**Kick-off memo: benchtop dissolution sampling station**

Our catalogue sells tablet-dissolution baths and pumps to pharmacy schools and small quality-control labs. Their staff still draw the timed samples by hand, often overnight. We want a station that takes samples from eight vessels, by way of the customer's own pump, and fills tubes with them. Expect 200 a year.

- **Capacity:** ten samplings of all eight vessels unattended, up to 10 mL each, in 16 × 100 or 15 × 85 mm tubes. Eighty full tubes weigh 2 kg. Each set of eight must be ready to fill within 10 s of leaving the rinse.
- **Cleanliness:** whatever enters the tubes is rinsed over at least 25 mm between samplings. Keep 80 mL of fresh medium on board to replace one sampling.
- **Vials:** an accessory rack will hold capped vials. Piercing eight septa together takes 80 N.
- **Size:** at most 480 mm wide, 600 deep and 460 high when running, hoses apart; at most 18 kg, so that one person can lift it.
- **Supply:** 230 V, 108 W, C14 inlet; IEC 61010-1.
- **Leaning hands:** 200 N down on the work surface or the moving part, or sideways against it, must bend nothing for good.
- **Safety:** any powered horizontal travel stalls on a hand below 100 N. Nothing drops when power fails. Opening it for service stops all motion without software.
- **Spills:** media are dilute acids and buffers. A spilled cup must not reach mains parts.
- **Connections:** eight pump lines in and eight back, 1.6 mm outside, 1/4-28 fittings; 6 mm rinse hoses. At the rear: 9-way, 15-way and two 25-way D-subs, six 5-way DIN sockets and a twin modular jack.
- **Operator:** types methods, reads the status and gets a printed record at the front.

Factory cost should stay under $4,000. We are a sheet-metal and light machining shop with two fitters, and there is no money for moulds or press tools.

The designer's answer:

**Eight at once, and what should move**

Ten samplings of eight vessels make a grid of 8 × 10 tubes. One needle on two horizontal axes could serve it, but at 15 mm/s a 25 mm dip and return takes 3.3 s, so a row costs 27 s. The brief allows 10 s. I give each vessel its own needle and three-way valve, which also saves the cross axis. The valve bodies are 24 mm wide, so the needles stand 25.4 mm apart. Rows are 20 mm apart, and the tray comes to 236 × 207 mm.

Either the tray moves or the needles do. Reservoir and tray together cover 257 mm and the travel to the last row is 231 mm, so a moving tray sweeps 488 mm. With 178 mm of console in front that makes 666 mm, over the 600 allowed. The tray and liquids therefore stay still, and a head travels over them.

The head needs a support that doesn't open the deck above the electronics. I put the guides under the deck and lead an arm out through a low slot in the right wall to a column. A drip lip and a strip brush cover the slot. A second column on the left would need another slot, another arm and guides kept in step, which the cost aim doesn't allow. Yet a head held at one end is too soft: its 69.85 × 9.525 mm beam, loaded with 200 N 310 mm from the column, sags 200 × 310³ / (3 × 69,000 × 5,030) = 5.7 mm. So a bent bracket at the free end carries a small ball-bearing roller in a channel on the deck. The channel has an upper flange because piercing septa lifts the head. The roller has 0.8 mm of room.

**Moving the head**

The column stands 160 mm to the side of the lead screw, while the two bearing yokes are only 50 mm apart. Each newton of drag at the column puts 3.2 N across each yoke. Plain bushes at a friction of 0.2 would add 1.3 N for every newton, so I use four ball bushes on hardened 16 mm shafts, 120 mm apart.

For 50 mm/s, a screw of 2 mm lead would turn at 1,500 rpm, too fast for a cheap stepper. With 8 mm lead it turns at 375 rpm. I estimate the need at 25 N. The 0.55 N m motor runs at a quarter of its current, so it gives about 0.14 N m. With a nut efficiency near 0.65 that is 2π × 0.1375 / 0.008 × 0.65 ≈ 70 N at stall, and 50 N is my working rating.

A sideways push of 200 N near the column's top acts 208 mm above the shafts and puts 200 × 208 / 120 = 347 N on each. The column also stands behind the rear yoke, so the worst bush sees about 220 N of its 774 N. The arm carries 47 N m, or 55 MPa at its weakest holes.

**Pushing eight needles through septa**

The needles sit 35 mm in front of the lift screw. Two 10 mm posts guide their bar, and each runs in a pair of plain bushes 43 mm apart. Septa of 80 N put 80 × 35 / 43 = 65 N on each bush level. At a friction of 0.2 this adds 26 N, and the bar's weight takes off 9 N, so the lift needs just under 100 N.

A screw of 8 mm lead would push less and wouldn't lock. With 2 mm lead, 0.17 N m at speed gives 0.17 / (0.0035 × 0.30) ≈ 160 N even with a dry nut. The thread's slope of 0.09 lies below any likely friction, so the bar stays up without power or a brake. A pierced plate under the beam pushes vials off the rising needles.

**Liquids**

The reservoir has a rinse compartment and a medium compartment. Rinse enters at the right, stands 92 mm above the deck and falls over a weir into a drained well. If the drain lags, the well spills outward through a notch at 86 mm, before it can reach rinse or medium. It is cut from tinted acrylic sheet and cemented, since a moulded tank is ruled out. Acrylic suits dilute acids and buffers, but not organic solvents.

A rod and the channel rail keep spills on the deck from the rear and the sides. Both are bedded in silicone, and screws from below have sealing washers. Six screws enter from above: four in the reservoir's guides, and the port board's two behind the rod. Their caps alone wouldn't keep a spill out, so the guides are bedded too, and silicone goes under the six heads and their cup washers. A sheet hood covers the supply.

**Making 200 a year**

Covers are laser-cut and bent 5052-H32, 2.28 mm thick, with welded ends. A flat 4.76 mm chassis carries the guides, so the cover's bends don't affect their alignment. Slots in the steady take up the height and place of the channel on the deck. Each shaft support has one dowel in a round hole and one in a slot. Yokes, supports and arm are milled from 6061-T6. Beam and bridge are stock flat bar, sawn to length, so only their holes need the mill. The rail is an extruded channel; its section needs a die. There is no money for press tools, so unless the buyer agrees to this one, the rail must be milled from bar. Posts, pins and sleeves are turned. Motors with their screws, ball bushes, valves, needles, supply, display, membrane keypad and printer are bought.

**Wires that must roll**

Sixteen valve leads would fill a moving cable by themselves. A small board in the head switches the valves instead, so one 20-way ribbon serves everything, four of its cores being earth. It rolls at R14 between chassis and arm and climbs inside the column. The sixteen sample lines and the valve leads stand in arches of R20 between clamps on the bar and on a fixed guard, so they don't bend at their fittings.

**Building and opening it**

The carriage is built on its shafts and screwed to the chassis. Supply, main board and hood follow, then the cover with its ports and console, then reservoir and tray. The column slips over the arm onto dowels. The lift is built on its beam and bolted through the head's floor into the column. The steady and the lid come last.

In service the lid gives access to the valves, and each lifts out with its needle once its leads, two line fittings and two screws are undone. A panel in the left wall opens the base. A reed switch under the lid and another at the panel's upper edge, in series, put both motor drivers to sleep directly.

**Check against the brief**

- **Capacity:** met, 80 tubes. Their 2 kg, a tenth of a leaning hand, bend the deck by roughly 0.3 mm.
- **Ready in 10 s:** met by calculation. From the rinse's surface, 16 mm up and 25 mm down at 15 mm/s and 231 mm across at 50 mm/s take 7.4 s, before ramps.
- **Rinse:** met, 33 mm against 25: the tips dip 49 mm from 16 mm above the surface.
- **Medium:** met. 225 × 16.5 × 34.5 mm above the tips is about 127 mL, enough for one sampling. Replacing all ten unattended needs a feed pump on the medium's own port.
- **Septa:** met by calculation, 120 N rated against just under 100; to be tested. The vials' rack isn't drawn yet; its height must suit the needles' 50 mm stroke.
- **Size:** met without the guard named below, about 432 × 554 × 413 mm with the chassis' ears. The open lid reaches some 494 mm, so it needs free space above.
- **Mass:** 16.3 kg budgeted without that guard; to be weighed.
- **Power:** met. Valves take 20 W, the printer 36 W and the 5 V rails 7.5 W, which leaves 44 W of 108 for the motors. Their shafts give 17 W at most, so 27 W remain for losses.
- **Leaning hands:** on the head's free end, the steady sees 200 × 20.7 / 71 = 58 MPa at its slot and the roller's 4 mm journal 200 × 2.5 / 6.2 = 81 MPa, both well under yield. A push on the column's side holds as worked above. One from front or rear at the top of the head's far end puts 200 × 350 / 50 / 2 = 700 N upright and 200 × 184 / 50 / 2 = 368 N across on the worst bush, 790 N in all. That exceeds 774 N, so the bush's static rating must be shown to cover it, or the yokes set further apart, before it is tested. The deck gives roughly 3 mm under 200 N at its middle; deck and lid are to be tested. An unbraced station slides at about 80 N sideways, and a push at the head's top tips it at about 160 × 140 / 413 = 54 N, before its structure is in danger. Since hands may lean with 200 N, the chassis has four ears at front and rear, clear of the column's path, which are bolted to the bench. A sideways push at the head's top pulls with 200 × 413 / 280 = 295 N on one side's bolts. If one ear takes it all, it sees 295 × 20 / 98 = 60 MPa at its root, well under yield, and an M5 bolt holds far more. Four such bolts, with 10 mm sleeves to fill the gap under the ears, are to come in the box, but aren't in the model yet.
- **Stall below 100 N:** 70 N estimated; to be tested.
- **Power failure:** met, the lift locks itself.
- **Stop when opened:** met by its circuit. The lid's switch alone would leave both drives live behind the base's service panel, so the panel has its own, in series with the lid's, and either stops both motors. The supply stays live, so the mains lead must still be pulled before the panel comes off.
- **Spills and IEC 61010-1:** spills to be tested; IEC 61010-1 missed at one point, and otherwise to be tested. The lid doesn't guard a hand under the needles, and this is the main risk to settle. Before release, a clear guard over the deck, whose own switch stops both drives, must keep hands out; its fit within the size allowed and the 1.7 kg left of 18 has to be worked out, round a head that reaches over the printer, whose paper must stay within the operator's grasp. The model doesn't yet have this guard.
- **Connections and operator's needs:** met with the standard sockets, fittings, display, keypad and printer.
- **Cost:** not costed. Open-loop steppers, one column, sawn bar and cemented sheet serve it. A priced parts list and the two fitters' hours for 200 a year must still show whether $4,000 holds.

Some weak spots stay open. There are no encoders, so steps that the carriage loses show only at the next homing; it must home before every rinse. The reservoir has no level sensor, and needs one. A single needle that meets a tube's rim bends at an estimated 55 N, before the lift stalls, so the lift's current must be lowered for open tubes. There is no separate emergency stop; the mains switch cuts both drives, and the keypad's stop key resets them. Whether a latching button must be added is to be settled with the guard.

design.py (build123d, millimetres) builds the pieces and their assembly, and ends with product, the parts list, where each made piece names the folder of its shop programs. Its other words: bodies: what moves as one, the first standing still; joins: how the copies of a body hold; joints: a tree, each at 0 in the pose drawn; holds_by: the pair that keeps a setting, or hand, or load; stops: copies that meet at the end of a range; couples: gears, screws, belts and cables; cables: drawn only; order: each copy with the way it comes from, and how far; show: about six seconds of the product at work; bends: pressed aside as the other moves; carries: the load of its use; yearly: how many are made in a year; spec: the ratings, loads, sizes and flows of such a product; drives: what moves each axis; tools: tool points with their payload; unit: two parts of one bought reducer or screw. Part 1 of 3:

FILE: design.py
"""Dissolution sampling station: a head with eight valves and needles travels over a rinse reservoir and a tube tray.

x runs across the port panel, y from the port panel to the keypad, z up from the bench.
"""

import math

from build123d import *


# Sheet metal and fasteners
sheet = 2.28  # 0.090 inch aluminium
thin = 1.52  # 0.060 inch aluminium
skin_r = 12.7  # outside radius of all covers
lead_in = 0.5
edge_break = 0.2  # on cut edges that a hand meets; pieces too long for the tumbler are brushed to it
clear = {3: 3.4, 4: 4.5, 5: 5.5}
pitch = {3: 0.5, 4: 0.7, 5: 0.8}
clinch_hole = {3: 4.2, 4: 5.4}
washer_t, large_washer_t, seal_washer_t = {3: 0.5, 4: 0.8}, 1, 1

# Chassis
chassis_t = 4.76  # 3/16 inch aluminium
chassis_inset = 10
foot_h, foot_seat = 10, 2.8
base_z = foot_h + chassis_t
foot_x, foot_y = 140, 52
ear_w, ear_reach, ear_hole = 26, 18, 10  # bolted to the bench; reach and hole count from the cover's front and rear
earth_studs = [(-135, 76), (-103, 62), (-143, 259)]  # for the inlet alone, for the supply, for cover and head
lug_t = 0.75
lead_barrel, ribbon_barrel = (3.3, 1.8), (2.5, 1)  # outside and bore of the ring terminals' crimps
chassis_vents = [(-115, 236 + 10 * k) for k in range(3)]

# Base cover; heights count from the top of the chassis
base_w = 330
base_d = 518
deck_z = 175
deck_d = 340
base_h = deck_z - base_z
console_angle = 25
front_h = base_h - (base_d - deck_d) * math.tan(math.radians(console_angle))
lip, lip_r = 24, 2 * sheet
side_inset = 1.5
side_x = base_w / 2 - side_inset
base_outline = [(0, 0, lip_r), (base_d, 0, lip_r), (base_d, front_h, skin_r), (deck_d, base_h, skin_r), (0, base_h, skin_r)]
cover_screws = [(x, y) for y in (16.5, base_d - 16.5) for x in (-120, 0, 120)]
feet = [(x, y) for y in (foot_y, base_d - foot_y) for x in (-foot_x, foot_x)]
slot_end, slot_h = 440, 33  # the arm's slot, from the rear wall on
drip_l, drip_angle = 10, 12
brush_y, brush_l, brush_h, brush_back, bristle_t, bristle_root = 4, 436, 48, (12, 3), 1.5, 5
vent = (40, 5)
side_stud = (72, 90)

# Service panel in the left side, as (y, height)
hatch_y0, hatch_y1, hatch_knee, hatch_h0, hatch_h1 = 100, 440, 335, 18, 137
hatch_r, panel_lap, panel_screw_gap = 6, 15, 8
panel_screws = [*[(y, hatch_h0 - panel_screw_gap) for y in (120, 270, 420)], *[(y, hatch_h1 + panel_screw_gap) for y in (120, 320)],
                (hatch_y0 - panel_screw_gap, 78), (hatch_y1 + panel_screw_gap, 55)]
panel_vents = [(y, 40 + 10 * k) for y in (130, 190) for k in range(6)]
panel_stud = (260, 115)
panel_reed_y = 290

# Port panel, as (x, height). D-sub shells and jack screws to IEC 60807, DIN sockets to IEC 60130-9, inlet IEC 60320 C14
dsub = {9: (16.3, 24.99), 15: (24.7, 33.32), 25: (38.4, 47.04)}  # shell width, jack screw spacing
dsub_h, dsub_r, dsub_lean, dsub_nose, dsub_wall = 7.9, 2.5, 10, 6.2, 0.4
dsub_room = 1.4  # round the socket; the plug's shell takes 0.7 of it
dsub_pillar = 5
dsub_upper, dsub_lower, dsub_outer = 130.5, 94.5, 91.5
dsubs = [(ways, side * (dsub_outer - dsub[ways][1] / 2), h) for ways, side, h in ((9, -1, dsub_upper), (15, 1, dsub_upper), (25, -1, dsub_lower), (25, 1, dsub_lower))]
jack_screws = [(x + side * dsub[ways][1] / 2, h) for ways, x, h in dsubs for side in (-1, 1)]
jack_thread, jack_hole, jack_h = 2.85, 3.4, 3.9  # 4-40 UNC; the hexagon ends level with the socket's nose
din_d = 18
din_pitch = 26
dins = [(x + k * din_pitch, h) for x, h in ((13.5, 133.5), (0, 98)) for k in (-1, 0, 1)]
twin_jack_at = (-44.5, dsub_upper)
twin_jack_size = (26, 15.5)
mains_at = (-84.5, 37)
mains_face = (62, 28.5)
mains_cut = (58, 26.5)
mains_depth = 26
mains_grip = 2.65  # from flange to barbs, which spring out 0.2 behind the coated panel
rocker_x, inlet_x, fuse_x = -16.5, 3.5, 21
port_board_y = 20
port_board_size = (264, 62)
port_board_h = 114
board_t = 1.6
cap_x, cap_y = 126, 19
cap_d, cap_h = 16, 4.5
cap_washer_r, cap_washer_t, cap_barb = 5.8, 0.6, 0.35
bracket_w = 20
bracket_holes = (-22, 22)  # from the middle of the port board
standoff_l, long_standoff_l = 10, 12
bracket_back, bracket_drop = port_board_y + board_t + standoff_l - cap_y, base_h - sheet - port_board_h
port_plug = (-108, 0)

# Console, as (across, up the slope) seen by the operator
display_at = (48, -50)
display_size = (190, 54)
display_view = (150, 32)
display_holes = [(u * 91.5, v * 23.5) for u in (-1, 1) for v in (-1, 1)]
window_size = (200, 62, 1.5)
printer_at = (-106, -54)
printer_cut = (76, 68)
printer_depth, printer_flange = 44, 3.5
gasket_t, gasket_gap = 2, 1.4  # free and squeezed
keypad_at = (0, -138)
keypad_size = (296, 80)
keypad_slot = (0, -110)

# Deck
rail_x = -145  # the face of the web
rail_w, rail_wall, rail_room, rail_lip = 19, 2.8, 13.8, 2
rail_y, rail_l = 14, 318
rail_hole = (35, 4)  # along the rail, diameter
rail_screws = [(rail_x - 6, rail_y + y) for y in (20, 110, 200, 290)]
rim_d, rim_thread = 9.525, 5.5
rim_x, rim_y, rim_r, rim_end = 155, 32.5, 24, 330
rim_screws = [(-105, rim_y), (0, rim_y), (100, rim_y), (rim_x, 110), (rim_x, 305)]
tank_w, tank_h, tank_y = 237, 99, 90.5
tank_wall, tank_end, tank_room = 4.5, 6, 16.5
tank_d = 3 * tank_wall + 2 * tank_room
rinse, medium = (tank_wall + tank_room / 2 + k * (tank_wall + tank_room) for k in (0, 1))  # middles of the two compartments
left_ports = [(rinse, 45), (medium, 15)]
right_ports = [(rinse, 20)]
port_thread, port_pitch, port_drill, port_taper = 9.728, 0.907, 8.6, "1:16"  # taper pipe thread R 1/8 in an Rp 1/8 port, ISO 7-1
rib_t, rib_h = 3, 73
weir_x, weir_h, weir_lean = -96, 88, 5
spillway = (7, 5)
overflow_w, overflow_h = 12, 86
elbow_reach, barb_l = 20, 21
elbow_bore = 4.2  # blind: it ends just past the barb's bore, under the closed heel
elbow_stand_off = 2  # thread that stays outside the plate, so that the taper binds and the hexagon never seats
port_cap_d, port_cap_bore, port_cap_depth, port_cap_end = 8.8, 6.6, 13, 1.5
locator_x, locator_y, locator_l, locator_h = tank_w / 2 + 0.5, 60, 107, 51
locator_foot, locator_tab, locator_tab_z = 21, 12, 7
locator_holes = [(12.5, 9), (12.5, 90)]
locator_screws = [(side * (locator_x + x), locator_y + y) for side in (-1, 1) for x, y in locator_holes]
tray_pins = [(-110, 322), (110, 322)]
pin_d, pin_h = 8, 11
pin_tip, pin_taper, pin_thread, pin_play = 3, 6, 6, 0.3

# Tray for 8 x 10 tubes of 16 x 100 or 15 x 85; vials take a raised tray that is sold apart
channels, rows = 8, 10
needle_pitch, row_pitch, first_row = 25.4, 20, 154
needle_xs = [(k - (channels - 1) / 2) * needle_pitch for k in range(channels)]
tray_y = first_row + (rows - 1) * row_pitch / 2
tray_size = (236, 207)  # the locators guide its sides and stop its rear edge
tray_base_t, tray_top_t, tray_post_l, tray_post_d, tray_spigot = 6, 3, 62, 9.525, 6
tube_hole, tube_seat, tube_cone, cement_gap = 16.5, 10, 18, 0.1
tray_posts = [(x, y) for y in (-94, 94) for x in (-108, 108)]

# Carriage drive
travel = (-20, 260)
screw_x, screw_h, screw_d, carriage_lead, carriage_screw_l = 35, 48, 8, 8, 400
shaft_d, shaft_x = 16, 60
bush_d, bush_l, bush_span, bush_groove = 28, 37, 26.5, 1.6
yoke_w, yoke_h, yoke_t = 160, 40, bush_span - 2 * bush_groove
yoke_ys = (92.5, 142.5)
yoke_bolt_x, yoke_dowel_x = 35, 20
support_w, support_h, support_t = 150, 68, 15.875
support_bolt_x, support_dowel_x, support_dowel_depth = 45, 25, 8.5
dowel_float = 0.5  # each way along the slot that takes a support's second dowel
block_corner = 8
support_thread, yoke_thread, nut_thread, sensor_thread, flag_thread = 15, 14, 8, 7, 6  # depths
motor_counterbore, column_counterbore = (6.5, 3.5), (9.5, 5.5)
buffer_x, buffer_l = 35, 8
carriage_y0, carriage_y1 = yoke_ys[0] - yoke_t / 2, yoke_ys[1] + yoke_t / 2
support_ys = (carriage_y0 + travel[0] - buffer_l - support_t / 2, carriage_y1 + travel[1] + buffer_l + support_t / 2)
shaft_l = 400
dowel_d, dowel_l, long_dowel_l = 4, 12, 16
tight, slip = -0.02, 0.02  # on the diameter of reamed and bored holes
bearing_d, bearing_w, bearing_relief = 22, 7, 18  # 608
motor_side, motor_holes, motor_pilot = 42.3, 31, 22  # NEMA 17
carriage_motor_l, lift_motor_l = 48, 40
nut_barrel, nut_flange, nut_circle = 10.2, 3.5, 16
pilot_bore, nut_bore = motor_pilot + 0.1, nut_barrel + 0.2
flag_x, flag_screw_x, flag_reach = -30, -39, 19
sensor_holes, sensor_base, sensor_h = 20, 3, 10.8
arm_t, arm_w = 12.7, 45
arm_h = screw_h - yoke_h / 2 - arm_t
loop_x, loop_y, crossing_y, fixed_clip_y, moving_clip_y, slot_clip_x = 134, 305, 246, 275, sum(yoke_ys) / 2, 152
clip_size, clip_holes = (44, 10, 4), 35
ribbon_cores, link_cores, core_pitch, ribbon_t = 20, 16, 1.27, 1
lead_d, valve_lead_d, line_d, hose_d = 1.8, 1.1, 1.6, 9.5

# Supply and main board
supply_at = (-104, 162)
supply_size = (129, 97, 30)
supply_holes = [(x, y) for x in (-52.5, 52.5) for y in (-38.5, 38.5)]
supply_thread, lock_washer_t = 2, 0.8  # no screw may enter the supply deeper than its thread
hood_x, hood_ys, hood_h, hood_w, hood_slope, hood_foot = -157.5, (28, 246), 56, 105, 5, 18
hood_screws = [(hood_x + 11, hood_ys[0] + hood_foot / 2), (hood_x + 11, hood_ys[1] - hood_foot / 2)]
main_board_at = (-104, 362)
main_board_size = (96, 180)
main_board_holes = [(x, y) for y in (-85, 0, 85) for x in (-43, 43)]
main_plugs = {"supply": (-29, -80), "head": (12, -80), "rear sensor": (41, -62), "front sensor": (41, 48), "motor": (41, -20),
              "ports": (-41, -28), "display": (-41, 30), "keypad": (-8, 82), "printer": (-41, 63.25), "panel": (-41, panel_reed_y - main_board_at[1])}

# Column
column, column_wall = 57.15, 3.175  # 2 1/4 inch square tube
column_x, column_y = 195.5, 77
column_r = 10
seam_inset, seam_depth = 10, 0.5
plug_play, plug_bevel = 0.1, 2.7
column_notch = (arm_w + 2, 42, 7)
foot_pad = (44, 30, 1)
column_bolts = [(x, y) for x in (-16, 16) for y in (-11, 11)]
column_dowels, cap_dowel_depth = [(-18, 0), (18, 0)], 7
cable_hole = 18

# Head and lid; heights count from the head's underside
head_x0, head_x1, head_y, head_z = -149, 224, 23.5, 281
head_d = 120
height = 412.8
head_h = height - head_z
head_w, head_x = head_x1 - head_x0, (head_x0 + head_x1) / 2
column_l = head_z - base_z
end_inset = sheet
head_end_xs = (head_x0 + end_inset, head_x1 - end_inset - sheet)
knuckle_l, knuckles, knuckle_d, hinge_pin_d, leaf_t, leaf_w = 12.7, 28, 5.6, 3.2, 1.2, 19
hinge_l, hinge_x, hinge_h = knuckles * knuckle_l, 36.5, 98
hinge_y = head_y + sheet + leaf_t / 2
head_rear_h, lid_h0 = hinge_h - 3.4, hinge_h + 3.3
lid_open = 99
stud_reach = 11
hinge_studs = [hinge_x + (k - 1.5) * 101.6 for k in range(4)]
finger_notch = (60, 9)
gland_at = (124, 49)  # y, height
gland_flats, gland_l, gland_bore, gland_thread, gland_thread_l = 25, 27, 13, 20, 8.5  # M20 x 1.5
insert_d, insert_z, insert_l, insert_pitch = 17.2, 6.5, 12, 2.4
reed_x, reed_size, reed_gap = 205, (23, 6, 14), 2
steady_x, steady_y, steady_w, steady_t, steady_r, steady_reach = -179, 67, 42, 3.42, 16, 55
steady_z = deck_z + 1
steady_screws = [(-134, steady_y - 11), (-134, steady_y + 11)]
roller_d, roller_w, roller_bore = 13, 5, 4
roller_z = deck_z + rail_wall + roller_d / 2
axle_d, axle_l, axle_journal, axle_shoulder, axle_thread, axle_chamfer = 8, 16.5, 7, 6, 9, 0.3
axle_foot = (14, 9.5)
journal_d, roller_setting = roller_bore - 0.02, 1.5
clip_groove = (3.2, 0.65)  # for an E-clip DIN 6799 3.2

# Needle lift
lift, rinse_dip, tube_dip = (-1, 50), 49, 25
needle_y = tank_y + rinse
beam_x0, beam_x1, beam_y0, beam_w, beam_t = -143, 218, 47, 69.85, 9.525
beam_z = head_z + sheet
beam_top = beam_z + beam_t
hub_hole, needle_hole, stripper_hole = 12, 10, 6
post_x, post_y, post_d, post_play, post_thread = 112, 68, 10, 0.06, 13
collar_d, collar_h, post_spigot = 15, 3.2, 4
beam_seat = post_spigot + 0.5  # the post bears on its collar alone
lift_lead, lift_screw_l = 2, 80
plain_bush_d, plain_bush_l, plain_bush_flange = 12, 10, 1
sleeve_d, sleeve_l, sleeve_spigot, sleeve_lead_in, sleeve_hole = 18.5, 50.8, 15.97, 0.3, 22
sleeve_flange, sleeve_flange_t, sleeve_circle = 31.75, 2.5, 25.4
sleeve_seats = (16.4, 16)  # the left sleeve floats until its screws are tightened, the right one locates the bar
bar_l, bar_y0, bar_w, bar_t = 250, 53.5, 63.5, 9.525
fin_l, fin_t = 13, 3
bar_z = beam_top + collar_h + plain_bush_flange + lift[1]
post_top = bar_z + sleeve_l + plain_bush_flange - lift[0]
post_l = post_top - beam_top + post_spigot
pillar_x, pillar_d, pillar_l, pillar_thread, pillar_hole = 32, 11.112, 70, 12, 14
pillar_spigot, pillar_seat = (7.97, 2.5), (8, 3)
bridge_z = beam_top + pillar_l
bridge_x0, bridge_x1, bridge_w, bridge_t = -42, 140, 44.45, 6.35
lift_sensor_x, depth_sensor_x, depth_seen = 133.5, 124.5, tube_dip - 1
valve_body = (24, 24, 16)
valve_coil = (19, 26)
valve_screws, valve_ports = [(-9, -9), (9, 9)], (-6.5, 2.5)
hub_thread = 6.35  # 1/4-28 UNF
valve_thread, hub_reach = 7.5, 6.3  # depths; the seal between them is squeezed by a fifth
seal_bore, seal_cord = 2.5, 1.5
needle_l, needle_stem = 73, (4, 24.5)
needle_vent_x, needle_vent_bore, needle_vent_outlet = 1.2, 0.6, 21  # the outlet counts from the hub's shoulder, and stays inside the head at full dip
stripper_size = (216, 18, 3.04)
stripper_screw_x, stripper_sink = 102, 6.9
head_board_at = (164, 74)
head_board_size = (46, 84)
head_board_holes = [(x, y) for y in (-21, 37) for x in (-17, 17)]
head_board_rise = 20
head_plugs = {"link": (0, -36), "motor": (13, 0), "top sensor": (0, -11), "bottom sensor": (-14, -11), "lid": (-7.25, -22), "depth sensor": (5, -22)}
valve_plugs = [(2 - 6.5 * (k // 2), 21.5 + 7.5 * (k % 2)) for k in range(channels)]
head_earth = (203, 101)

# Rolling loops of the sample lines and the valve leads
guard_y, guard_top, guard_tab = 118, 408, (12, 9)
arch_r, arch_z = 20, 384
moving_bolt = (131.5, 377)  # x, z
fixed_bolt = (moving_bolt[0] + 2 * arch_r, 353)
loop_bracket_x, loop_bracket_y, loop_ear, blade_w = 103, 94.5, (21, 7), 7
loop_bracket_screws = [(107, 106), (117.5, 106)]
p_clip_w, p_clip_t, p_clip_hole, p_clip_end = 10, 1.2, 4.4, 5
line_clip, lead_clip = (7, 11.5), (5, 10.5)  # bore, and from its axis to the screw

LOW = (Align.CENTER, Align.CENTER, Align.MIN)
HIGH = (Align.CENTER, Align.CENTER, Align.MAX)
slope = math.radians(console_angle)
console = Plane(origin=(0, deck_d, base_h), x_dir=(-1, 0, 0), z_dir=(0, math.sin(slope), math.cos(slope)))


def about(centre, offsets):
    return [(centre[0] + x, centre[1] + y) for x, y in offsets]


def pair(x, y=0):
    return [(-x, y), (x, y)]


def beside_screw(x, ys):
    return [(screw_x + side * x, y) for y in ys for side in (-1, 1)]


def blind_tapped(d, depth):
    """A thread, and the tap drill's hole three pitches deeper, at the current locations."""
    Hole(d / 2, depth)
    Hole((d - pitch[d]) / 2, depth + 3 * pitch[d])


def seat(d, depth=None):
    """A bore with its lead-in, at the current locations."""
    CounterSinkHole(d / 2, d / 2 + lead_in, depth, 90)


def skin_section(corners, inset=0):
    """The outline of a cover seen from the side, or the room inside it, from its corners and their radii."""
    with BuildSketch() as outline:
        Polygon(*[corner[:2] for corner in corners], align=None)
        for y, z, radius in corners:
            fillet(outline.vertices().sort_by_distance((y, z, 0))[0], radius)
        if inset:
            offset(amount=-inset)
    return outline.sketch


def rims(piece, axis):
    """The edges round a piece's two outermost faces along an axis."""
    faces = piece.faces().filter_by(axis).group_by(axis)
    return [edge for face in (*faces[0], *faces[-1]) for edge in face.outer_wire().edges()]


def bend_section(t):
    """A right-angled bend of one thickness' radius, about the origin, from straight below it to its right."""
    with BuildSketch() as section:
        Circle(2 * t)
        Circle(t, mode=Mode.SUBTRACT)
        Rectangle(2 * t, 2 * t, align=(Align.MIN, Align.MAX), mode=Mode.INTERSECT)
    return section.sketch


def strands(d):
    """Sixteen lines or leads as a round bundle: five inside, eleven round them."""
    return [(radius * d * math.cos(math.tau * k / count), radius * d * math.sin(math.tau * k / count)) for count, radius in ((5, 0.85), (11, 1.85)) for k in range(count)]


def dsub_outline(ways, grow):
    """The socket's shell, whose width counts over its round corners."""
    high, radius, lean = dsub_h / 2 + grow, dsub_r + grow, math.radians(dsub_lean)
    top = dsub[ways][0] / 2 - dsub_r + radius / math.tan(math.pi / 4 - lean / 2)
    bottom = top - 2 * high * math.tan(lean)
    with BuildSketch() as outline:
        Polygon((-bottom, -high), (bottom, -high), (top, high), (-top, high), align=None)
        fillet(outline.vertices(), radius)
    return outline.sketch


head_outline = [(0, 0, skin_r), (head_d, 0, skin_r), (head_d, head_h, skin_r), (0, head_h, skin_r)]


# ---------------------------------------------------------------- base


def make_cover(brushed=True):
    with BuildPart() as cover:
        with BuildSketch(Plane.YZ):
            add(skin_section(base_outline))
            add(skin_section(base_outline, sheet), mode=Mode.SUBTRACT)
            with Locations((base_d / 2, 0)):
                Rectangle(base_d - 2 * lip, 4 * sheet, mode=Mode.SUBTRACT)
        extrude(amount=base_w / 2, both=True)
        with BuildSketch(Plane.XZ):
            for ways, x, h in dsubs:
                with Locations((x, h)):
                    add(dsub_outline(ways, dsub_room))
            with Locations(*dins):
                Circle(din_d / 2)
            with Locations(twin_jack_at):
                RectangleRounded(twin_jack_size[0] + 0.8, twin_jack_size[1] + 0.8, 0.5)
            with Locations(mains_at):
                RectangleRounded(*mains_cut, 1)
        extrude(amount=-sheet, mode=Mode.SUBTRACT)
        if brushed:
            ports = cover.faces().sort_by(Axis.Y)[0].inner_wires()
            chamfer([*rims(cover, Axis.X), *ports.edges()], edge_break)
        with BuildSketch(Plane.XZ), Locations(*jack_screws):
            Circle(jack_hole / 2)
        extrude(amount=-sheet, mode=Mode.SUBTRACT)
        with BuildSketch(Plane.XY.offset(base_h)):
            with Locations((-cap_x, cap_y), (cap_x, cap_y), *tray_pins):
                Circle(clear[4] / 2)
            with Locations(*rail_screws, *rim_screws):
                Circle(clear[3] / 2)
            with Locations(*locator_screws):
                Circle(clinch_hole[4] / 2)
        extrude(amount=-sheet, mode=Mode.SUBTRACT)
        with BuildSketch(console):
            with Locations(display_at):
                RectangleRounded(*display_view, 2)
            with Locations(*about(display_at, display_holes)):
                Circle(clinch_hole[3] / 2)
            with Locations(printer_at):
                RectangleRounded(*printer_cut, 1)
            with Locations(keypad_slot):
                SlotOverall(40, 8)
        extrude(amount=-sheet, mode=Mode.SUBTRACT)
        with Locations(*cover_screws):
            Cylinder(clinch_hole[4] / 2, sheet, align=LOW, mode=Mode.SUBTRACT)
    return cover.part


def side_outline():
    """Fills the cover's end and reaches down to the chassis between its lips."""
    with BuildSketch() as outline:
        add(skin_section(base_outline, sheet))
        with Locations((base_d / 2, 0.3)):
            Rectangle(base_d - 2 * lip - 1, sheet, align=(Align.CENTER, Align.MIN))
    return outline.sketch


def hatch_outline():
    front = hatch_h1 - (hatch_y1 - hatch_knee) * math.tan(slope)
    return skin_section([(y, h, hatch_r) for y, h in ((hatch_y0, hatch_h0), (hatch_y1, hatch_h0), (hatch_y1, front), (hatch_knee, hatch_h1), (hatch_y0, hatch_h1))])


def make_left_side(brushed=True):
    with BuildPart() as side:
        with BuildSketch():
            add(side_outline())
            add(hatch_outline(), mode=Mode.SUBTRACT)
        extrude(amount=sheet)
        if brushed:
            chamfer(side.faces().filter_by(Axis.Z).edges(), edge_break)
        with Locations((0, 0, sheet)):
            with Locations(*panel_screws):
                Hole(clinch_hole[4] / 2)
            with Locations(side_stud):
                Hole(2)
    return side.part


def make_service_panel(brushed=True):
    """Comes off for the supply, the boards, the clock's cell and the lead screw's grease"""
    with BuildPart() as panel:
        with BuildSketch():
            add(hatch_outline())
            offset(amount=panel_lap)
            with Locations(*panel_vents):
                SlotOverall(*vent, mode=Mode.SUBTRACT)
        extrude(amount=thin)
        if brushed:
            chamfer(panel.faces().filter_by(Axis.Z).edges(), edge_break)
        with Locations((0, 0, thin)):
            with Locations(*panel_screws):
                Hole(clear[4] / 2)
            with Locations(panel_stud):
                Hole(2)
    return panel.part


def make_right_side(brushed=True):
    """The arm runs in its slot, under a drip lip. With the carriage on either buffer, more than 25 mm stay free between the slot's end and arm or column"""
    root, relief = slot_h + drip_l, 3
    tip = Vector(-drip_l, 0).rotate(Axis.Z, -drip_angle)
    across_tip = Vector(0, sheet).rotate(Axis.Z, -drip_angle)
    with BuildPart() as side:
        with BuildSketch():
            add(side_outline())
            Rectangle(slot_end, root + sheet, align=Align.MIN, mode=Mode.SUBTRACT)
            with Locations((slot_end - relief / 2, 0)):
                SlotOverall(2 * (root + 2 * sheet), relief, rotation=90, mode=Mode.SUBTRACT)
        extrude(amount=sheet)
        if brushed:
            chamfer(rims(side, Axis.Z), edge_break)
        with BuildSketch(Plane.YZ.offset(sheet)) as drip:
            inner, outer = Vector(root + sheet * math.tan(math.radians(drip_angle / 2)), sheet), Vector(root, 0)
            Polygon((root + 2 * sheet, 0), (root + 2 * sheet, sheet), inner, outer + tip + across_tip, outer + tip, outer, align=None)
            for corner, radius in ((inner, sheet), (outer, 2 * sheet)):
                fillet(drip.vertices().sort_by_distance(corner)[0], radius)
            if brushed:
                chamfer(drip.vertices().sort_by(Axis.X)[:2], edge_break)
        extrude(amount=slot_end - relief - sheet, dir=(1, 0, 0))
    return side.part


chassis_m4 = [*feet, *about((loop_x, fixed_clip_y), pair(clip_holes / 2))]
rear_cover_screws, front_cover_screws = cover_screws[:3], cover_screws[3:]
bench_holes = [(x, y) for y in (-ear_hole, base_d + ear_hole) for x in (-foot_x, foot_x)]
dowel_holes, dowel_slots = ([(screw_x + side * support_dowel_x, y) for y in support_ys] for side in (-1, 1))


def make_chassis(brushed=True):
    """Each shaft support is located by a dowel in a reamed hole, and clocked by a dowel in a slot that points at that hole. Four ears take the bolts to the bench."""
    with BuildPart() as chassis:
        with BuildSketch():
            with Locations((0, base_d / 2)):
                RectangleRounded(2 * side_x, base_d - 2 * chassis_inset, 5)
            with Locations((-foot_x, base_d / 2), (foot_x, base_d / 2)):
                RectangleRounded(ear_w, base_d + 2 * ear_reach, 5)
        extrude(amount=-chassis_t)
        if brushed:
            chamfer(rims(chassis, Axis.Z), edge_break)
        with BuildSketch():
            with Locations(*rear_cover_screws, *hood_screws):
                Circle(clear[4] / 2)
            with Locations(*[(x, y + chassis_inset) for x, y in front_cover_screws]):  # open slots take up the scatter of the cover's five bends
                SlotCenterToCenter(2 * chassis_inset + 3, 5, rotation=90)
            with Locations(*chassis_m4, *earth_studs):
                Circle(2)
            with Locations(*about(main_board_at, main_board_holes)):
                Circle(clinch_hole[3] / 2)
            with Locations(*about(supply_at, [(y, x) for x, y in supply_holes])):
                Circle(clear[3] / 2)
            with Locations(*chassis_vents):
                SlotOverall(*vent)
            with Locations(*beside_screw(support_bolt_x, support_ys), *bench_holes):
                Circle(clear[5] / 2)
            with Locations(*dowel_holes):
                Circle((dowel_d + slip) / 2)
            with Locations(*dowel_slots):
                SlotCenterToCenter(2 * dowel_float, dowel_d + slip)
        extrude(amount=-chassis_t, mode=Mode.SUBTRACT)
    return chassis.part


def make_supply_hood():
    """Stands between the mains parts and the hatch and its vents, and sheds drips toward the wall. Its origin lies on the chassis, under the wall's outer face"""
    rise = math.radians(hood_slope)
    outer, inner = Vector(0, hood_h), Vector(thin, hood_h - thin * math.tan(math.pi / 4 - rise / 2))
    edge = outer + Vector(hood_w, 0).rotate(Axis.Z, hood_slope)
    with BuildPart() as hood:
        with BuildSketch(Plane.XZ.offset(-hood_ys[0])) as section:
            Polygon((0, 3 * thin), (thin, 3 * thin), inner, edge + Vector(0, -thin).rotate(Axis.Z, hood_slope), edge, outer, align=None)
            for corner, radius in ((inner, thin), (outer, 2 * thin)):
                fillet(section.vertices().sort_by_distance(corner)[0], radius)
        extrude(amount=hood_ys[1] - hood_ys[0], dir=(0, 1, 0))
        with BuildSketch(*[Plane.XZ.offset(-y) for _, y in hood_screws]) as foot:
            Rectangle(hood_foot, 3 * thin, align=Align.MIN)
            fillet(foot.vertices().group_by(Axis.Y)[0].sort_by(Axis.X)[0], 2 * thin)
            with Locations((thin, thin)):
                RectangleRounded(2 * hood_foot, hood_h, thin, align=Align.MIN, mode=Mode.SUBTRACT)
        extrude(amount=hood_foot / 2, both=True)
        with Locations(*about((-hood_x, 0), hood_screws)):
            Cylinder(clinch_hole[4] / 2, thin, align=LOW, mode=Mode.SUBTRACT)
    return hood.part


def make_port_bracket():
    """Hangs the port board from the deck. Its origin is the screw's place on the deck's underside"""
    back, drop = bracket_back, bracket_drop
    with BuildPart() as bracket:
        with BuildSketch(Plane.YZ) as section:
            with Locations((back, 0)):
                Rectangle(back + cap_y - skin_r, drop - bracket_holes[0] + 8, align=Align.MAX)
            fillet(section.vertices().group_by(Axis.Y)[-1].sort_by(Axis.X)[-1], 2 * thin)
            with Locations((back - thin, -thin)):
                RectangleRounded(2 * back, base_h, thin, align=Align.MAX, mode=Mode.SUBTRACT)
        extrude(amount=bracket_w / 2, both=True)
        Hole(clinch_hole[4] / 2, thin)
        with Locations(*[Plane.XZ.offset(-back) * Pos(0, h - drop) for h in bracket_holes]):
            Cylinder(clinch_hole[3] / 2, thin, align=LOW, mode=Mode.SUBTRACT)
    return bracket.part


port_board_holes = [(x, h) for x in (-cap_x, cap_x) for h in bracket_holes]


def bare_board(size, holes):
    with BuildPart() as board:
        with BuildSketch():
            Rectangle(*size)
            with Locations(*holes):
                Circle(3.2 / 2, mode=Mode.SUBTRACT)
        extrude(amount=board_t)
    return board.part


def make_port_board():
    return bare_board(port_board_size, port_board_holes)


def make_main_board():
    return bare_board(main_board_size, main_board_holes)


def make_head_board():
    return bare_board(head_board_size, head_board_holes)


# ---------------------------------------------------------------- deck


rail_h = rail_room + 2 * rail_wall
rail_section = [(0, 0), (0, rail_h), (-rail_w, rail_h), (-rail_w, rail_h - rail_wall - rail_lip), (rail_wall - rail_w, rail_h - rail_wall - rail_lip),
                (rail_wall - rail_w, rail_h - rail_wall), (-rail_wall, rail_h - rail_wall), (-rail_wall, rail_wall), (1 - rail_w, rail_wall), (1 - rail_w, 0)]


def make_rail():
    """The roller runs on its lower flange, 0.8 under the upper one; both tracks are masked from paint."""
    with BuildPart() as rail:
        with BuildSketch(Plane.XZ):
            Polygon(*rail_section, align=None)
        extrude(amount=rail_l, dir=(0, 1, 0))
        chamfer(rims(rail, Axis.Y), edge_break)
        with Locations(Plane.YZ * Pos(rail_hole[0], rail_h / 2)):
            Hole(rail_hole[1] / 2, rail_wall)
        with Locations(*[(x - rail_x, y - rail_y, rail_wall) for x, y in rail_screws]):
            Cylinder(1.5, rail_wall, align=HIGH, mode=Mode.SUBTRACT)
    return rail.part


def make_rim():
    """The black rim round the deck; its origin is the corner of its centre line."""
    with BuildPart() as rim:
        with BuildLine() as path:
            FilletPolyline((rail_x - rim_x, 0), (0, 0), (0, rim_end - rim_y), radius=rim_r)
        with BuildSketch(Plane.YZ.offset(rail_x - rim_x)):
            Circle(rim_d / 2)
        sweep(path=path.line)
        with Locations(*[Location((x - rim_x, y - rim_y, -rim_d / 2), (180, 0, 0)) for x, y in rim_screws]):
            blind_tapped(3, rim_thread)
    return rim.part


def make_right_locator():
    """A foot with two uprights, whose three tabs form a slot for the reservoir and one for the foot of the calibration block that takes its place. The foot's tongue stops the reservoir's end."""
    middle, front = tank_y - 0.5 - locator_y, tank_y + tank_d + 0.5 - locator_y
    bend = 2 * sheet
    with BuildPart() as locator:
        with BuildSketch():
            with Locations((bend + sheet, 0)):
                RectangleRounded(locator_foot - bend - sheet, locator_l, 2, align=Align.MIN)
            with Locations((0, middle + bend)):
                RectangleRounded(locator_foot / 2, front - middle - 2 * bend, 2, align=Align.MIN)
            with Locations(*locator_holes):
                Circle(clear[4] / 2, mode=Mode.SUBTRACT)
        extrude(amount=sheet)
        for start, end in ((bend, middle - bend), (front + bend, locator_l - bend)):
            with BuildSketch(Plane.XZ.offset(-start)) as upright:
                Rectangle(2 * bend, locator_h, align=Align.MIN)
                fillet(upright.vertices().group_by(Axis.Y)[0].sort_by(Axis.X)[0], bend)
                with Locations((sheet, sheet)):
                    RectangleRounded(locator_foot, 2 * locator_h, sheet, align=Align.MIN, mode=Mode.SUBTRACT)
            extrude(amount=start - end)
        for root, way in ((bend, -1), (middle - bend, 1), (front + bend, -1)):
            with BuildSketch(Plane.XY.offset(locator_tab_z)):
                with Locations((-sheet, root)):
                    Circle(bend)
                    Circle(sheet, mode=Mode.SUBTRACT)
                    Rectangle(bend, bend, align=(Align.MIN, Align.MIN if way > 0 else Align.MAX), mode=Mode.INTERSECT)
            extrude(amount=locator_h - locator_tab_z)
            with BuildSketch(Plane.XZ.offset(-root - way * 1.5 * sheet)) as tab:
                with Locations((-locator_tab, locator_tab_z)):
                    Rectangle(locator_tab - sheet, locator_h - locator_tab_z, align=Align.MIN)
                fillet(tab.vertices().group_by(Axis.X)[0], 3)
            extrude(amount=sheet / 2, both=True)
    return locator.part


def make_left_locator():
    with BuildPart() as locator:
        add(make_right_locator())
        mirror(about=Plane.YZ, mode=Mode.REPLACE)
    return locator.part


def flat_plate(length, width, thickness):
    with BuildPart() as plate:
        with BuildSketch():
            Rectangle(length, width, align=(Align.CENTER, Align.MIN))
        extrude(amount=thickness)
    return plate.part


def make_reservoir_floor():
    return flat_plate(tank_w, tank_d, tank_wall)


def make_reservoir_wall():
    return flat_plate(tank_w - 2 * tank_end, tank_h - tank_wall, tank_wall)


def make_reservoir_divider():
    """Surplus medium runs through its notch into the well behind the weir"""
    with BuildPart() as divider:
        add(make_reservoir_wall())
        with Locations((tank_end - tank_w / 2, tank_h - tank_wall)):
            Box(*spillway, tank_wall, align=(Align.MIN, Align.MAX, Align.MIN), mode=Mode.SUBTRACT)
    return divider.part


def make_reservoir_weir():
    """The rinse comes in at the right, rises to this crest, 92 above the deck, and falls into the well that the upper left port drains."""
    return flat_plate(tank_room, weir_h, rib_t)


def reservoir_end(ports):
    with BuildPart() as end:
        with BuildSketch():
            Rectangle(tank_d, tank_h - tank_wall, align=Align.MIN)
            with Locations(*[(y, h - tank_wall) for y, h in ports]):
                Circle(port_thread / 2, mode=Mode.SUBTRACT)
        extrude(amount=tank_end)
    return end.part


def make_reservoir_left_end():
    """If the drain lags, the well spills over this notch, in sight, 6 mm before it reaches the weir's crest and 8 before the divider's notch"""
    with BuildPart() as end:
        add(reservoir_end(left_ports))
        with BuildSketch():
            with Locations((rinse, tank_h - tank_wall)):
                RectangleRounded(overflow_w, 2 * (tank_h - overflow_h), 2)
        extrude(amount=tank_end, mode=Mode.SUBTRACT)
    return end.part


def make_reservoir_right_end():
    return reservoir_end(right_ports)


def make_reservoir_rib():
    with BuildPart() as rib:
        with BuildSketch():
            Rectangle(tank_room, rib_h, align=(Align.CENTER, Align.MIN))
            Circle(4, mode=Mode.SUBTRACT)  # lets the compartment drain
        extrude(amount=rib_t)
    return rib.part


def make_tray_pin():
    with BuildPart() as pin:
        Cylinder(pin_d / 2, pin_h - pin_taper, align=LOW)
        with Locations((0, 0, pin_h)):
            Cone(pin_d / 2, pin_tip / 2, pin_taper, align=HIGH)
        with Locations(Rot(180, 0, 0)):
            blind_tapped(4, pin_thread)
    return pin.part


def tray_plate(hole, thickness):
    with BuildPart() as plate:
        with BuildSketch():
            RectangleRounded(*tray_size, 6)
            with GridLocations(needle_pitch, row_pitch, channels, rows):
                Circle(hole / 2, mode=Mode.SUBTRACT)
            with Locations(*tray_posts):
                Circle(tray_spigot / 2, mode=Mode.SUBTRACT)
        extrude(amount=thickness)
    return plate.part


def make_tray_base():
    """Cones lead the tubes to their seats. It fits the pins either way round."""
    with BuildPart() as plate:
        add(tray_plate(tube_seat, tray_base_t))
        with Locations((0, 0, tray_base_t)), GridLocations(needle_pitch, row_pitch, channels, rows):
            CounterSinkHole(tube_seat / 2, tube_cone / 2, counter_sink_angle=90)
        with BuildSketch(), PolarLocations(0, 2):  # one pin in a hole, the other in an open slot
            left, right = about((0, -tray_y), tray_pins)
            with Locations(left):
                Circle((pin_d + pin_play) / 2)
            with Locations((right[0] + pin_d, right[1])):
                SlotCenterToCenter(2 * pin_d + 2, pin_d + pin_play)
        extrude(amount=tray_base_t, mode=Mode.SUBTRACT)
    return plate.part


def make_tray_top():
    return tray_plate(tube_hole, tray_top_t)


def make_tray_post():
    with BuildPart() as post:
        with Locations((0, 0, -tray_top_t)):
            Cylinder((tray_spigot - cement_gap) / 2, tray_post_l + 2 * tray_top_t, align=LOW)
        chamfer(post.edges().filter_by(GeomType.CIRCLE), lead_in)
        Cylinder(tray_post_d / 2, tray_post_l, align=LOW)
    return post.part


# ---------------------------------------------------------------- carriage drive


def shaft_support():
    """Lies on its inner face, with the lead screw's axis on z and its foot toward -y."""
    top, foot = Plane.XZ.offset(screw_h - support_h), Plane.XZ.offset(screw_h)
    with BuildPart() as support:
        with BuildSketch() as outline:
            with Locations((0, -screw_h)):
                Rectangle(support_w, support_h, align=(Align.CENTER, Align.MIN))
            chamfer(outline.vertices().group_by(Axis.Y)[-1], block_corner)
        extrude(amount=support_t)
        for face in (Pos(0, 0, support_t), Rot(180, 0, 0)):
            with Locations(face), GridLocations(2 * shaft_x, 0, 2, 1):
                seat(shaft_d + slip)
        with GridLocations(2 * buffer_x, 0, 2, 1):
            Hole(2)
        with Locations(foot * Pos(0, support_t / 2)):
            with GridLocations(2 * support_bolt_x, 0, 2, 1):
                blind_tapped(5, support_thread)
            with GridLocations(2 * support_dowel_x, 0, 2, 1):
                Hole((dowel_d + tight) / 2, support_dowel_depth)
        with Locations(top * Location((0, support_t / 2, 0), (180, 0, 0))):
            with GridLocations(2 * shaft_x, 0, 2, 1):
                Hole(2.5, support_h - screw_h)
            with GridLocations(-2 * flag_x, 0, 2, 1), GridLocations(sensor_holes, 0, 2, 1):
                blind_tapped(3, sensor_thread)
    return support.part


def make_motor_support():
    with BuildPart() as support:
        add(shaft_support())
        with Locations((0, 0, support_t)):
            seat(pilot_bore)
        with Locations(Rot(180, 0, 0)), GridLocations(motor_holes, motor_holes, 2, 2):
            CounterBoreHole(clear[3] / 2, motor_counterbore[0] / 2, motor_counterbore[1])
    return support.part


def make_bearing_support():
    with BuildPart() as support:
        add(shaft_support())
        with Locations((0, 0, support_t)):
            seat(bearing_d + tight, bearing_w)
            Hole(bearing_relief / 2)
    return support.part


def make_yoke():
    """Carries two ball bushes; the lead screw's axis is z, its foot lies toward -y."""
    with BuildPart() as yoke:
        with BuildSketch() as outline:
            Rectangle(yoke_w, yoke_h)
            chamfer(outline.vertices().group_by(Axis.Y)[-1], block_corner)
        extrude(amount=yoke_t)
        for face in (Pos(0, 0, yoke_t), Rot(180, 0, 0)):
            with Locations(face), GridLocations(2 * shaft_x, 0, 2, 1):
                seat(bush_d)
        with Locations((0, 0, yoke_t)):
            seat(nut_bore)
            with PolarLocations(nut_circle / 2, 4):
                blind_tapped(3, nut_thread)
        with Locations(Plane.XZ.offset(yoke_h / 2) * Pos(0, yoke_t / 2)):
            with GridLocations(2 * yoke_bolt_x, 0, 2, 1):
                blind_tapped(5, yoke_thread)
            with GridLocations(2 * yoke_dowel_x, 0, 2, 1):
                Hole((dowel_d + slip) / 2, dowel_l / 2 + 1)
        with Locations(Location((0, yoke_h / 2, yoke_t / 2), (-90, 0, 0))), GridLocations(-2 * flag_screw_x, 0, 2, 1):
            blind_tapped(3, flag_thread)
    return yoke.part


arm_x0, arm_x1, arm_edge, arm_knee = screw_x - yoke_w / 2, column_x + 23, side_x - 6, screw_x + support_w / 2
arm_y0, arm_y1 = column_y - arm_w / 2, column_y + arm_w / 2
arm_clip_screws = [*about((loop_x, moving_clip_y), pair(clip_holes / 2)), *[(slot_clip_x, column_y + y) for y, _ in pair(clip_holes / 2)]]


def make_arm():
    """The carriage's plate, whose arm runs out through the right side to the column."""
    with BuildPart() as arm:
        with BuildSketch() as outline:
            Polygon((arm_x0, carriage_y0), (arm_knee, carriage_y0), (arm_knee + carriage_y0 - arm_y0, arm_y0), (arm_x1, arm_y0), (arm_x1, arm_y1), (arm_edge, arm_y1),
                    (arm_edge, carriage_y1), (arm_x0, carriage_y1), align=None)
            fillet(outline.vertices(), 7)
        extrude(amount=arm_t)
        with Locations(*[(screw_x, y) for y in yoke_ys]):
            with GridLocations(2 * yoke_bolt_x, 0, 2, 1):
                Hole(clear[5] / 2)
            with Locations((0, 0, arm_t)), GridLocations(2 * yoke_dowel_x, 0, 2, 1):
                Hole((dowel_d + tight) / 2, dowel_l / 2)
        with Locations(*about((column_x, column_y), column_bolts)):
            Hole(2.5)
        with Locations(*about((column_x, column_y), column_dowels)):
            Hole((dowel_d + tight) / 2)
        with Locations(*arm_clip_screws):
            Hole(2)
    return arm.part


def make_flag():
    """Breaks the light of the two carriage sensors 3 mm before the buffers. Its blade stands on x = 0."""
    length, foot, high = carriage_y1 - carriage_y0, flag_x - flag_screw_x + 6, sensor_h + 2
    with BuildPart() as flag:
        with BuildSketch(Plane.XZ) as section:
            with Locations((thin / 2, 0)):
                Rectangle(foot + thin / 2, high, align=(Align.MAX, Align.MIN))
            fillet(section.vertices().group_by(Axis.Y)[0].sort_by(Axis.X)[-1], 2 * thin)
            with Locations((-thin / 2, thin)):
                RectangleRounded(2 * foot, 2 * high, thin, align=(Align.MAX, Align.MIN), mode=Mode.SUBTRACT)
        extrude(amount=length / 2, both=True)
        with BuildSketch(Plane.YZ):
            with Locations((0, high)):
                RectangleRounded(length + 2 * flag_reach, high - sensor_base - 1.6, 1, align=(Align.CENTER, Align.MAX))
        extrude(amount=thin / 2, both=True)
        with Locations((flag_screw_x - flag_x, 0)), GridLocations(0, yoke_ys[1] - yoke_ys[0], 1, 2):
            Hole(clear[3] / 2)
    return flag.part


# ---------------------------------------------------------------- column, head and lid


def make_column():
    with BuildPart() as tube:
        with BuildSketch(Plane.YZ):
            RectangleRounded(column, column_l, column_r, align=(Align.CENTER, Align.MIN))
        extrude(amount=column / 2, both=True)
        Box(column - 2 * column_wall, column - 2 * column_wall, column_l, align=LOW, mode=Mode.SUBTRACT)
        with BuildSketch(Plane.YZ.offset(-column / 2)):  # the arm and its cable enter here
            RectangleRounded(column_notch[0], 2 * column_notch[1], column_notch[2])
        extrude(amount=column_wall, mode=Mode.SUBTRACT)
        with BuildSketch():
            with Locations((-column / 2, column / 2 - seam_inset)):
                RegularPolygon(seam_depth, 4)
        extrude(amount=column_l, mode=Mode.SUBTRACT)
    return tube.part


plug_w = column - 2 * column_wall - 2 * plug_play


def column_end(thickness):
    """Plugs the tube. Its outer face lies on z = 0, and two bevels continue the tube's rounded ends."""
    with BuildPart() as end:
        with BuildSketch():
            RectangleRounded(plug_w, plug_w, 1)
        extrude(amount=thickness)
        chamfer(end.edges().group_by(Axis.Z)[-1], lead_in)
        with BuildSketch(Plane.YZ):
            Polygon((plug_w / 2 - plug_bevel, 0), (plug_w / 2, 0), (plug_w / 2, plug_bevel), align=None)
            mirror(about=Plane.YZ)
        extrude(amount=plug_w, both=True, mode=Mode.SUBTRACT)
    return end.part


def make_column_foot():
    """The arm sits on its pad. Pad and holes are machined after welding, and masked from paint."""
    length, width, high = foot_pad
    with BuildPart() as foot:
        add(column_end(arm_h - high))
        with BuildSketch(Plane.XY.offset(arm_h)):
            RectangleRounded(length, width, 2)
        extrude(amount=-high)
        with Locations(Rot(180, 0, 0)), Locations(*column_bolts):
            CounterBoreHole(clear[5] / 2, column_counterbore[0] / 2, column_counterbore[1])
        with Locations(*column_dowels):
            Hole((dowel_d + slip) / 2)
    return foot.part


def make_column_cap():
    """Face and holes are machined after welding, true to the foot, and masked from paint."""
    with BuildPart() as cap:
        add(column_end(arm_h))
        with Locations(*column_bolts):
            Hole(2.5)
        with Locations(Rot(180, 0, 0)), Locations(*column_dowels):
            Hole((dowel_d + tight) / 2, cap_dowel_depth)
        with Locations(Rot(180, 0, 0), Pos(0, 0, arm_h)):
            seat(cable_hole)
    return cap.part


def make_head_housing(brushed=True):
    """Its origin is the middle of its rear lower edge. Where it is clamped between column and beam, it is masked from paint."""
    floor = (-head_x, -head_y)
    with BuildPart() as housing:
        with BuildSketch(Plane.YZ):
            add(skin_section(head_outline))
            add(skin_section(head_outline, sheet), mode=Mode.SUBTRACT)
            Polygon((0, 0), (head_d, 0), (head_d, lid_h0), (head_d / 2, lid_h0), (head_d / 2, head_rear_h), (0, head_rear_h), align=None, mode=Mode.INTERSECT)
        extrude(amount=head_w / 2, both=True)
        with BuildSketch(Plane.XZ.offset(-head_d)):
            with Locations((0, lid_h0)):
                RectangleRounded(finger_notch[0], 2 * finger_notch[1], 6)
        extrude(amount=sheet, mode=Mode.SUBTRACT)
        if brushed:
            walls = housing.faces().filter_by(Axis.Y).edges()
            chamfer({*rims(housing, Axis.X), *[edge for edge in walls if edge.center().Z > 2 * skin_r]}, edge_break)
        with BuildSketch():
            with Locations(floor):
                with Locations(*about((column_x, column_y), column_bolts)):
                    Circle(clear[5] / 2)
                with Locations((column_x, column_y)):
                    Circle(cable_hole / 2 + 0.5)
                with Locations(*steady_screws, *about((column_x, column_y), column_dowels)):
                    Circle(clear[4] / 2)
                with Locations(*posts, *pillars):
                    Circle(5.5)
                with Locations((0, needle_y)):
                    RectangleRounded(stripper_size[0] + 2, stripper_size[1] + 2, 3)
        extrude(amount=sheet, mode=Mode.SUBTRACT)
        with Locations(*[Plane.XZ * Pos(x - head_x, hinge_h - stud_reach) for x in hinge_studs]):
            Hole(1.5, sheet)
    return housing.part


def make_lid(brushed=True):
    """Its origin is that of the housing."""
    with BuildPart() as lid:
        with BuildSketch(Plane.YZ):
            add(skin_section(head_outline))
            add(skin_section(head_outline, sheet), mode=Mode.SUBTRACT)
            Rectangle(head_d, lid_h0, align=Align.MIN, mode=Mode.SUBTRACT)
        extrude(amount=head_w / 2, both=True)
        if brushed:
            chamfer([*rims(lid, Axis.X), *lid.edges().filter_by(Axis.X).group_by(Axis.Z)[0]], edge_break)
        with Locations(*[Plane.XZ * Pos(x - head_x, hinge_h + stud_reach) for x in hinge_studs]):
            Hole(1.5, sheet)
    return lid.part


def make_head_left_end():
    with BuildPart() as end:
        with BuildSketch():
            add(skin_section(head_outline, sheet))
            Rectangle(head_d, lid_h0 - 0.4, align=Align.MIN, mode=Mode.INTERSECT)
            with Locations((0, head_rear_h)):
                Rectangle(6.5, head_h, align=Align.MIN, mode=Mode.SUBTRACT)  # the hinge pin passes here
        extrude(amount=sheet)
    return end.part


def make_head_right_end():
    with BuildPart() as end:
        add(make_head_left_end())
        with Locations((gland_at[0] - head_y, gland_at[1])):
            Hole(gland_thread / 2 + 0.2)
    return end.part

def make_lid_end():
    with BuildPart() as end:
        with BuildSketch():
            add(skin_section(head_outline, sheet))
            Rectangle(head_d, lid_h0, align=Align.MIN, mode=Mode.SUBTRACT)
        extrude(amount=sheet)
    return end.part


def make_steady():
    """Carries the head's free end on the rail. Its origin is the outer corner of the bend."""
    high = head_z - steady_z
    with BuildPart() as steady:
        with BuildSketch(Plane.XZ) as section:
            Rectangle(steady_reach, high, align=(Align.MIN, Align.MAX))
            fillet(section.vertices().group_by(Axis.Y)[-1].sort_by(Axis.X)[0], steady_r)
            with Locations((steady_t, -steady_t)):
                RectangleRounded(2 * steady_reach, 2 * high, steady_r - steady_t, align=(Align.MIN, Align.MAX), mode=Mode.SUBTRACT)
        extrude(amount=steady_w / 2, both=True)
        fillet(steady.edges().filter_by(Axis.X).group_by(Axis.Z)[0], 6)
        with BuildSketch():  # the roller is set to the middle of its track in these slots
            with Locations(*about((-steady_x, -steady_y), steady_screws)):
                SlotCenterToCenter(2 * roller_setting, clear[4])
        extrude(amount=-steady_t, mode=Mode.SUBTRACT)
        with BuildSketch(Plane.YZ):  # and to the rail's height in this one, whose seat is masked from paint
            with Locations((0, roller_z - head_z)):
                SlotCenterToCenter(2 * roller_setting, clear[5], rotation=90)
        extrude(amount=steady_t, mode=Mode.SUBTRACT)
    return steady.part


def make_roller_axle():
    """Carries the roller inside the rail; its broad foot spans the steady's slot"""
    with BuildPart() as axle:
        Cylinder(axle_foot[0] / 2, axle_foot[1], align=LOW)
        Cylinder(axle_d / 2, axle_l - 1, align=LOW)
        Cylinder(axle_shoulder / 2, axle_l, align=LOW)  # this shoulder touches the inner ring only
        Cylinder(journal_d / 2, axle_l + axle_journal, align=LOW)
        chamfer(axle.edges().group_by(Axis.Z)[-1], axle_chamfer)
        with Locations((0, 0, axle_l + roller_w)):
            Cylinder(roller_bore / 2, clip_groove[1], align=LOW, mode=Mode.SUBTRACT)
            Cylinder(clip_groove[0] / 2, clip_groove[1], align=LOW)
        with Locations(Rot(180, 0, 0)):
            blind_tapped(5, axle_thread)
    return axle.part


# ---------------------------------------------------------------- needle lift


lift_sensor_screws = [(lift_sensor_x, post_y + side * sensor_holes / 2) for side in (-1, 1)]
stripper_screws = [(-stripper_screw_x, needle_y), (stripper_screw_x, needle_y)]
beam_m3 = [*lift_sensor_screws, *stripper_screws, *about(head_board_at, head_board_holes)]
beam_m4 = [*steady_screws, head_earth]
posts, pillars = pair(post_x, post_y), pair(pillar_x, post_y)
sleeve_holes = [(sleeve_circle / 2 * math.cos(math.radians(a)), sleeve_circle / 2 * math.sin(math.radians(a))) for a in range(45, 360, 90)]
sleeve_screws = [hole for post in posts for hole in about(post, sleeve_holes)]
bridge_front = post_y + bridge_w / 2


def make_beam():
    with BuildPart() as beam:
        with Locations((beam_x0, beam_y0)):
            Box(beam_x1 - beam_x0, beam_w, beam_t, align=Align.MIN)
        with Locations((0, 0, beam_t)):
            with Locations(*posts):
                seat(post_d, beam_seat)
                Hole(clear[5] / 2)
            with Locations(*pillars):
                seat(*pillar_seat)
                Hole(clear[4] / 2)
            with Locations(*[(x, needle_y) for x in needle_xs], (0, post_y)):
                seat(hub_hole)
            with Locations((column_x, column_y)):
                seat(cable_hole)
                with Locations(*column_bolts):
                    Hole(clear[5] / 2)
                with Locations(*column_dowels):
                    Hole((dowel_d + slip) / 2)
            with Locations(*beam_m3):
                Hole(1.5)
            with Locations(*beam_m4):
                Hole(2)
    return beam.part


def make_post():
    with BuildPart() as post:
        Cylinder((post_d - post_play) / 2, post_l, align=LOW)
        Cylinder((post_d - slip) / 2, post_spigot, align=LOW)
        for end in (0, -1):
            chamfer(post.edges().group_by(Axis.Z)[end], lead_in)
        with Locations((0, 0, post_spigot)):
            Cylinder(collar_d / 2, collar_h, align=LOW)
        with Locations(Rot(180, 0, 0), Pos(0, 0, post_l)):
            blind_tapped(5, post_thread)
    return post.part


def make_bush_sleeve():
    """Holds a post's two bushes 43 apart. It slips into the needle bar and is screwed down on its flange, so its bore stays as reamed."""
    with BuildPart() as sleeve:
        Cylinder(sleeve_spigot / 2, bar_t, align=LOW)
        with Locations((0, 0, bar_t)):
            Cylinder(sleeve_d / 2, sleeve_l - bar_t, align=LOW)
            Cylinder(sleeve_flange / 2, sleeve_flange_t, align=LOW)
        with Locations(*sleeve_holes):
            Hole(clear[3] / 2)
        for end in (0, -1):
            chamfer(sleeve.edges().group_by(Axis.Z)[end], lead_in)
        with Locations(Rot(180, 0, 0), Pos(0, 0, sleeve_l)):
            CounterSinkHole(plain_bush_d / 2, plain_bush_d / 2 + sleeve_lead_in, counter_sink_angle=90)
    return sleeve.part


def make_bridge_pillar():
    d, length = pillar_spigot
    with BuildPart() as pillar:
        with Locations((0, 0, -length)):
            Cylinder(d / 2, pillar_l + 2 * length, align=LOW)
        chamfer(pillar.edges().filter_by(GeomType.CIRCLE), lead_in)
        Cylinder(pillar_d / 2, pillar_l, align=LOW)
        with Locations(Location((0, 0, -length), (180, 0, 0)), Pos(0, 0, pillar_l + length)):
            blind_tapped(4, pillar_thread)
    return pillar.part


bar_outline = [(-bar_l / 2, bar_y0), (bar_l / 2, bar_y0), (bar_l / 2, post_y - fin_t / 2), (bar_l / 2 + fin_l, post_y - fin_t / 2),
               (bar_l / 2 + fin_l, post_y + fin_t / 2), (bar_l / 2, post_y + fin_t / 2), (bar_l / 2, bar_y0 + bar_w), (-bar_l / 2, bar_y0 + bar_w)]
fin_root_r = 7
valve_holes = [hole for x in needle_xs for hole in about((x, needle_y), valve_screws)]


def make_needle_bar():
    """Each valve lifts off it with its needle. The fin darkens the top sensor once the needles are inside the head, and the bottom one 4 mm before the stop."""
    with BuildPart() as bar:
        with BuildSketch() as outline:
            Polygon(*bar_outline, align=None)
            fillet([v for v in outline.vertices() if v.X == bar_l / 2 and abs(v.Y - post_y) < fin_t], fin_root_r)
        extrude(amount=bar_t)
        with Locations((0, 0, bar_t)):
            for post, d in zip(posts, sleeve_seats):
                with Locations(post):
                    seat(d)
            with Locations((0, post_y)):
                seat(nut_bore)
                with PolarLocations(nut_circle / 2, 4):
                    Hole(1.5)
            with Locations(*[(x, needle_y) for x in needle_xs]):
                seat(needle_hole)
            with Locations(*pillars):
                Hole(pillar_hole / 2)
            with Locations(*valve_holes, *sleeve_screws, *loop_bracket_screws):
                Hole(1.5)
    return bar.part


def make_bridge():
    """Carries the motor, the top sensor and, on its front edge, the depth sensor."""
    with BuildPart() as bridge:
        with Locations((bridge_x0, post_y)):
            Box(bridge_x1 - bridge_x0, bridge_w, bridge_t, align=(Align.MIN, Align.CENTER, Align.MIN))
        with Locations(*pillars), Locations(Rot(180, 0, 0)):
            seat(*pillar_seat)
            Hole(clear[4] / 2)
        with Locations(posts[1]):
            Hole(sleeve_hole / 2)
        with Locations((0, post_y)):
            Hole(pilot_bore / 2)
            with GridLocations(motor_holes, motor_holes, 2, 2):
                Hole(clear[3] / 2)
        with Locations(*lift_sensor_screws):
            Hole(1.5)
        with Locations(Location((depth_sensor_x, bridge_front, bridge_t / 2), (-90, 0, 0))), GridLocations(sensor_holes, 0, 2, 1):
            blind_tapped(3, sensor_thread)
    return bridge.part


def make_loop_bracket():
    """Rides on the needle bar, whose top is its z = 0. Its ear carries the moving clips; its blade leaves the depth sensor once the needles are through the septa."""
    bend, (ear_l, ear_r), (bolt_x, bolt_z) = 2 * thin, loop_ear, (moving_bolt[0], moving_bolt[1] - bar_z - bar_t)
    right, front = depth_sensor_x + thin / 2 - bend, guard_y + thin - bend
    blade_h = bridge_z + bridge_t / 2 + depth_seen - bar_z - bar_t
    with BuildPart() as bracket:
        with BuildSketch() as foot:
            with Locations((loop_bracket_x, loop_bracket_y)):
                Rectangle(right - loop_bracket_x, front - loop_bracket_y, align=Align.MIN)
            fillet(foot.vertices().sort_by_distance((0, 0, 0))[0], 2)
            with Locations(*loop_bracket_screws):
                Circle(clear[3] / 2, mode=Mode.SUBTRACT)
        extrude(amount=thin)
        for plane, root, length in ((Plane.YZ.offset(loop_bracket_x), front, right - loop_bracket_x), (Plane.XZ.offset(-loop_bracket_y - blade_w), right, blade_w)):
            with BuildSketch(plane):
                with Locations((root, bend)):
                    add(bend_section(thin))
            extrude(amount=length)
        with BuildSketch(Plane.YZ.offset(depth_sensor_x)) as blade:
            with Locations((loop_bracket_y, bend)):
                Rectangle(blade_w, blade_h - bend, align=Align.MIN)
            fillet(blade.vertices().group_by(Axis.Y)[-1], 1)
        extrude(amount=thin / 2, both=True)
        with BuildSketch(Plane.XZ.offset(-guard_y)) as wall:
            with Locations((loop_bracket_x, bend)):
                Rectangle(right - loop_bracket_x, bolt_z + ear_r - bend, align=Align.MIN)
            with Locations((bolt_x + ear_r, bolt_z)):
                Rectangle(ear_l, 2 * ear_r, align=(Align.MAX, Align.CENTER))
            fillet([v for v in wall.vertices() if v.Y > 2 * bend], 3)
            with Locations((bolt_x, bolt_z)):
                Circle(clear[4] / 2, mode=Mode.SUBTRACT)
        extrude(amount=-thin)
    return bracket.part


def make_line_guard():
    """A wall between the sample lines and the head board, which carries the fixed clips. Its tabs lie over the board's front spacers, on z = 0."""
    bend, (tab_w, tab_l), wide = 2 * thin, guard_tab, head_board_size[0]
    front, floor = guard_y + thin - bend, beam_top + head_board_rise + board_t
    with BuildPart() as guard:
        with BuildSketch(Plane.XZ.offset(-guard_y)) as wall:
            with Locations((0, bend)):
                Rectangle(wide, guard_top - floor - bend, align=(Align.CENTER, Align.MIN))
            fillet(wall.vertices().group_by(Axis.Y)[-1], 5)
            with Locations((fixed_bolt[0] - head_board_at[0], fixed_bolt[1] - floor)):
                Circle(clear[4] / 2, mode=Mode.SUBTRACT)
        extrude(amount=-thin)
        with BuildSketch(*[Plane.YZ.offset(x) for x, _ in pair((wide - tab_w) / 2)]):
            with Locations((front, bend)):
                add(bend_section(thin))
            with Locations((front, 0)):
                Rectangle(tab_l, thin, align=(Align.MAX, Align.MIN))
        extrude(amount=tab_w / 2, both=True)
        with Locations(*about((0, head_board_at[1]), head_board_holes[2:])):
            Hole(clear[3] / 2)
    return guard.part


def make_stripper():
    length, width, thickness = stripper_size
    with BuildPart() as stripper:
        with BuildSketch():
            RectangleRounded(length, width, 3)
            with GridLocations(needle_pitch, 0, channels, 1):
                Circle(stripper_hole / 2, mode=Mode.SUBTRACT)
        extrude(amount=thickness)
        with Locations(Rot(180, 0, 0)), GridLocations(2 * stripper_screw_x, 0, 2, 1):
            CounterSinkHole(clear[3] / 2, stripper_sink / 2, counter_sink_angle=90)
    return stripper.part
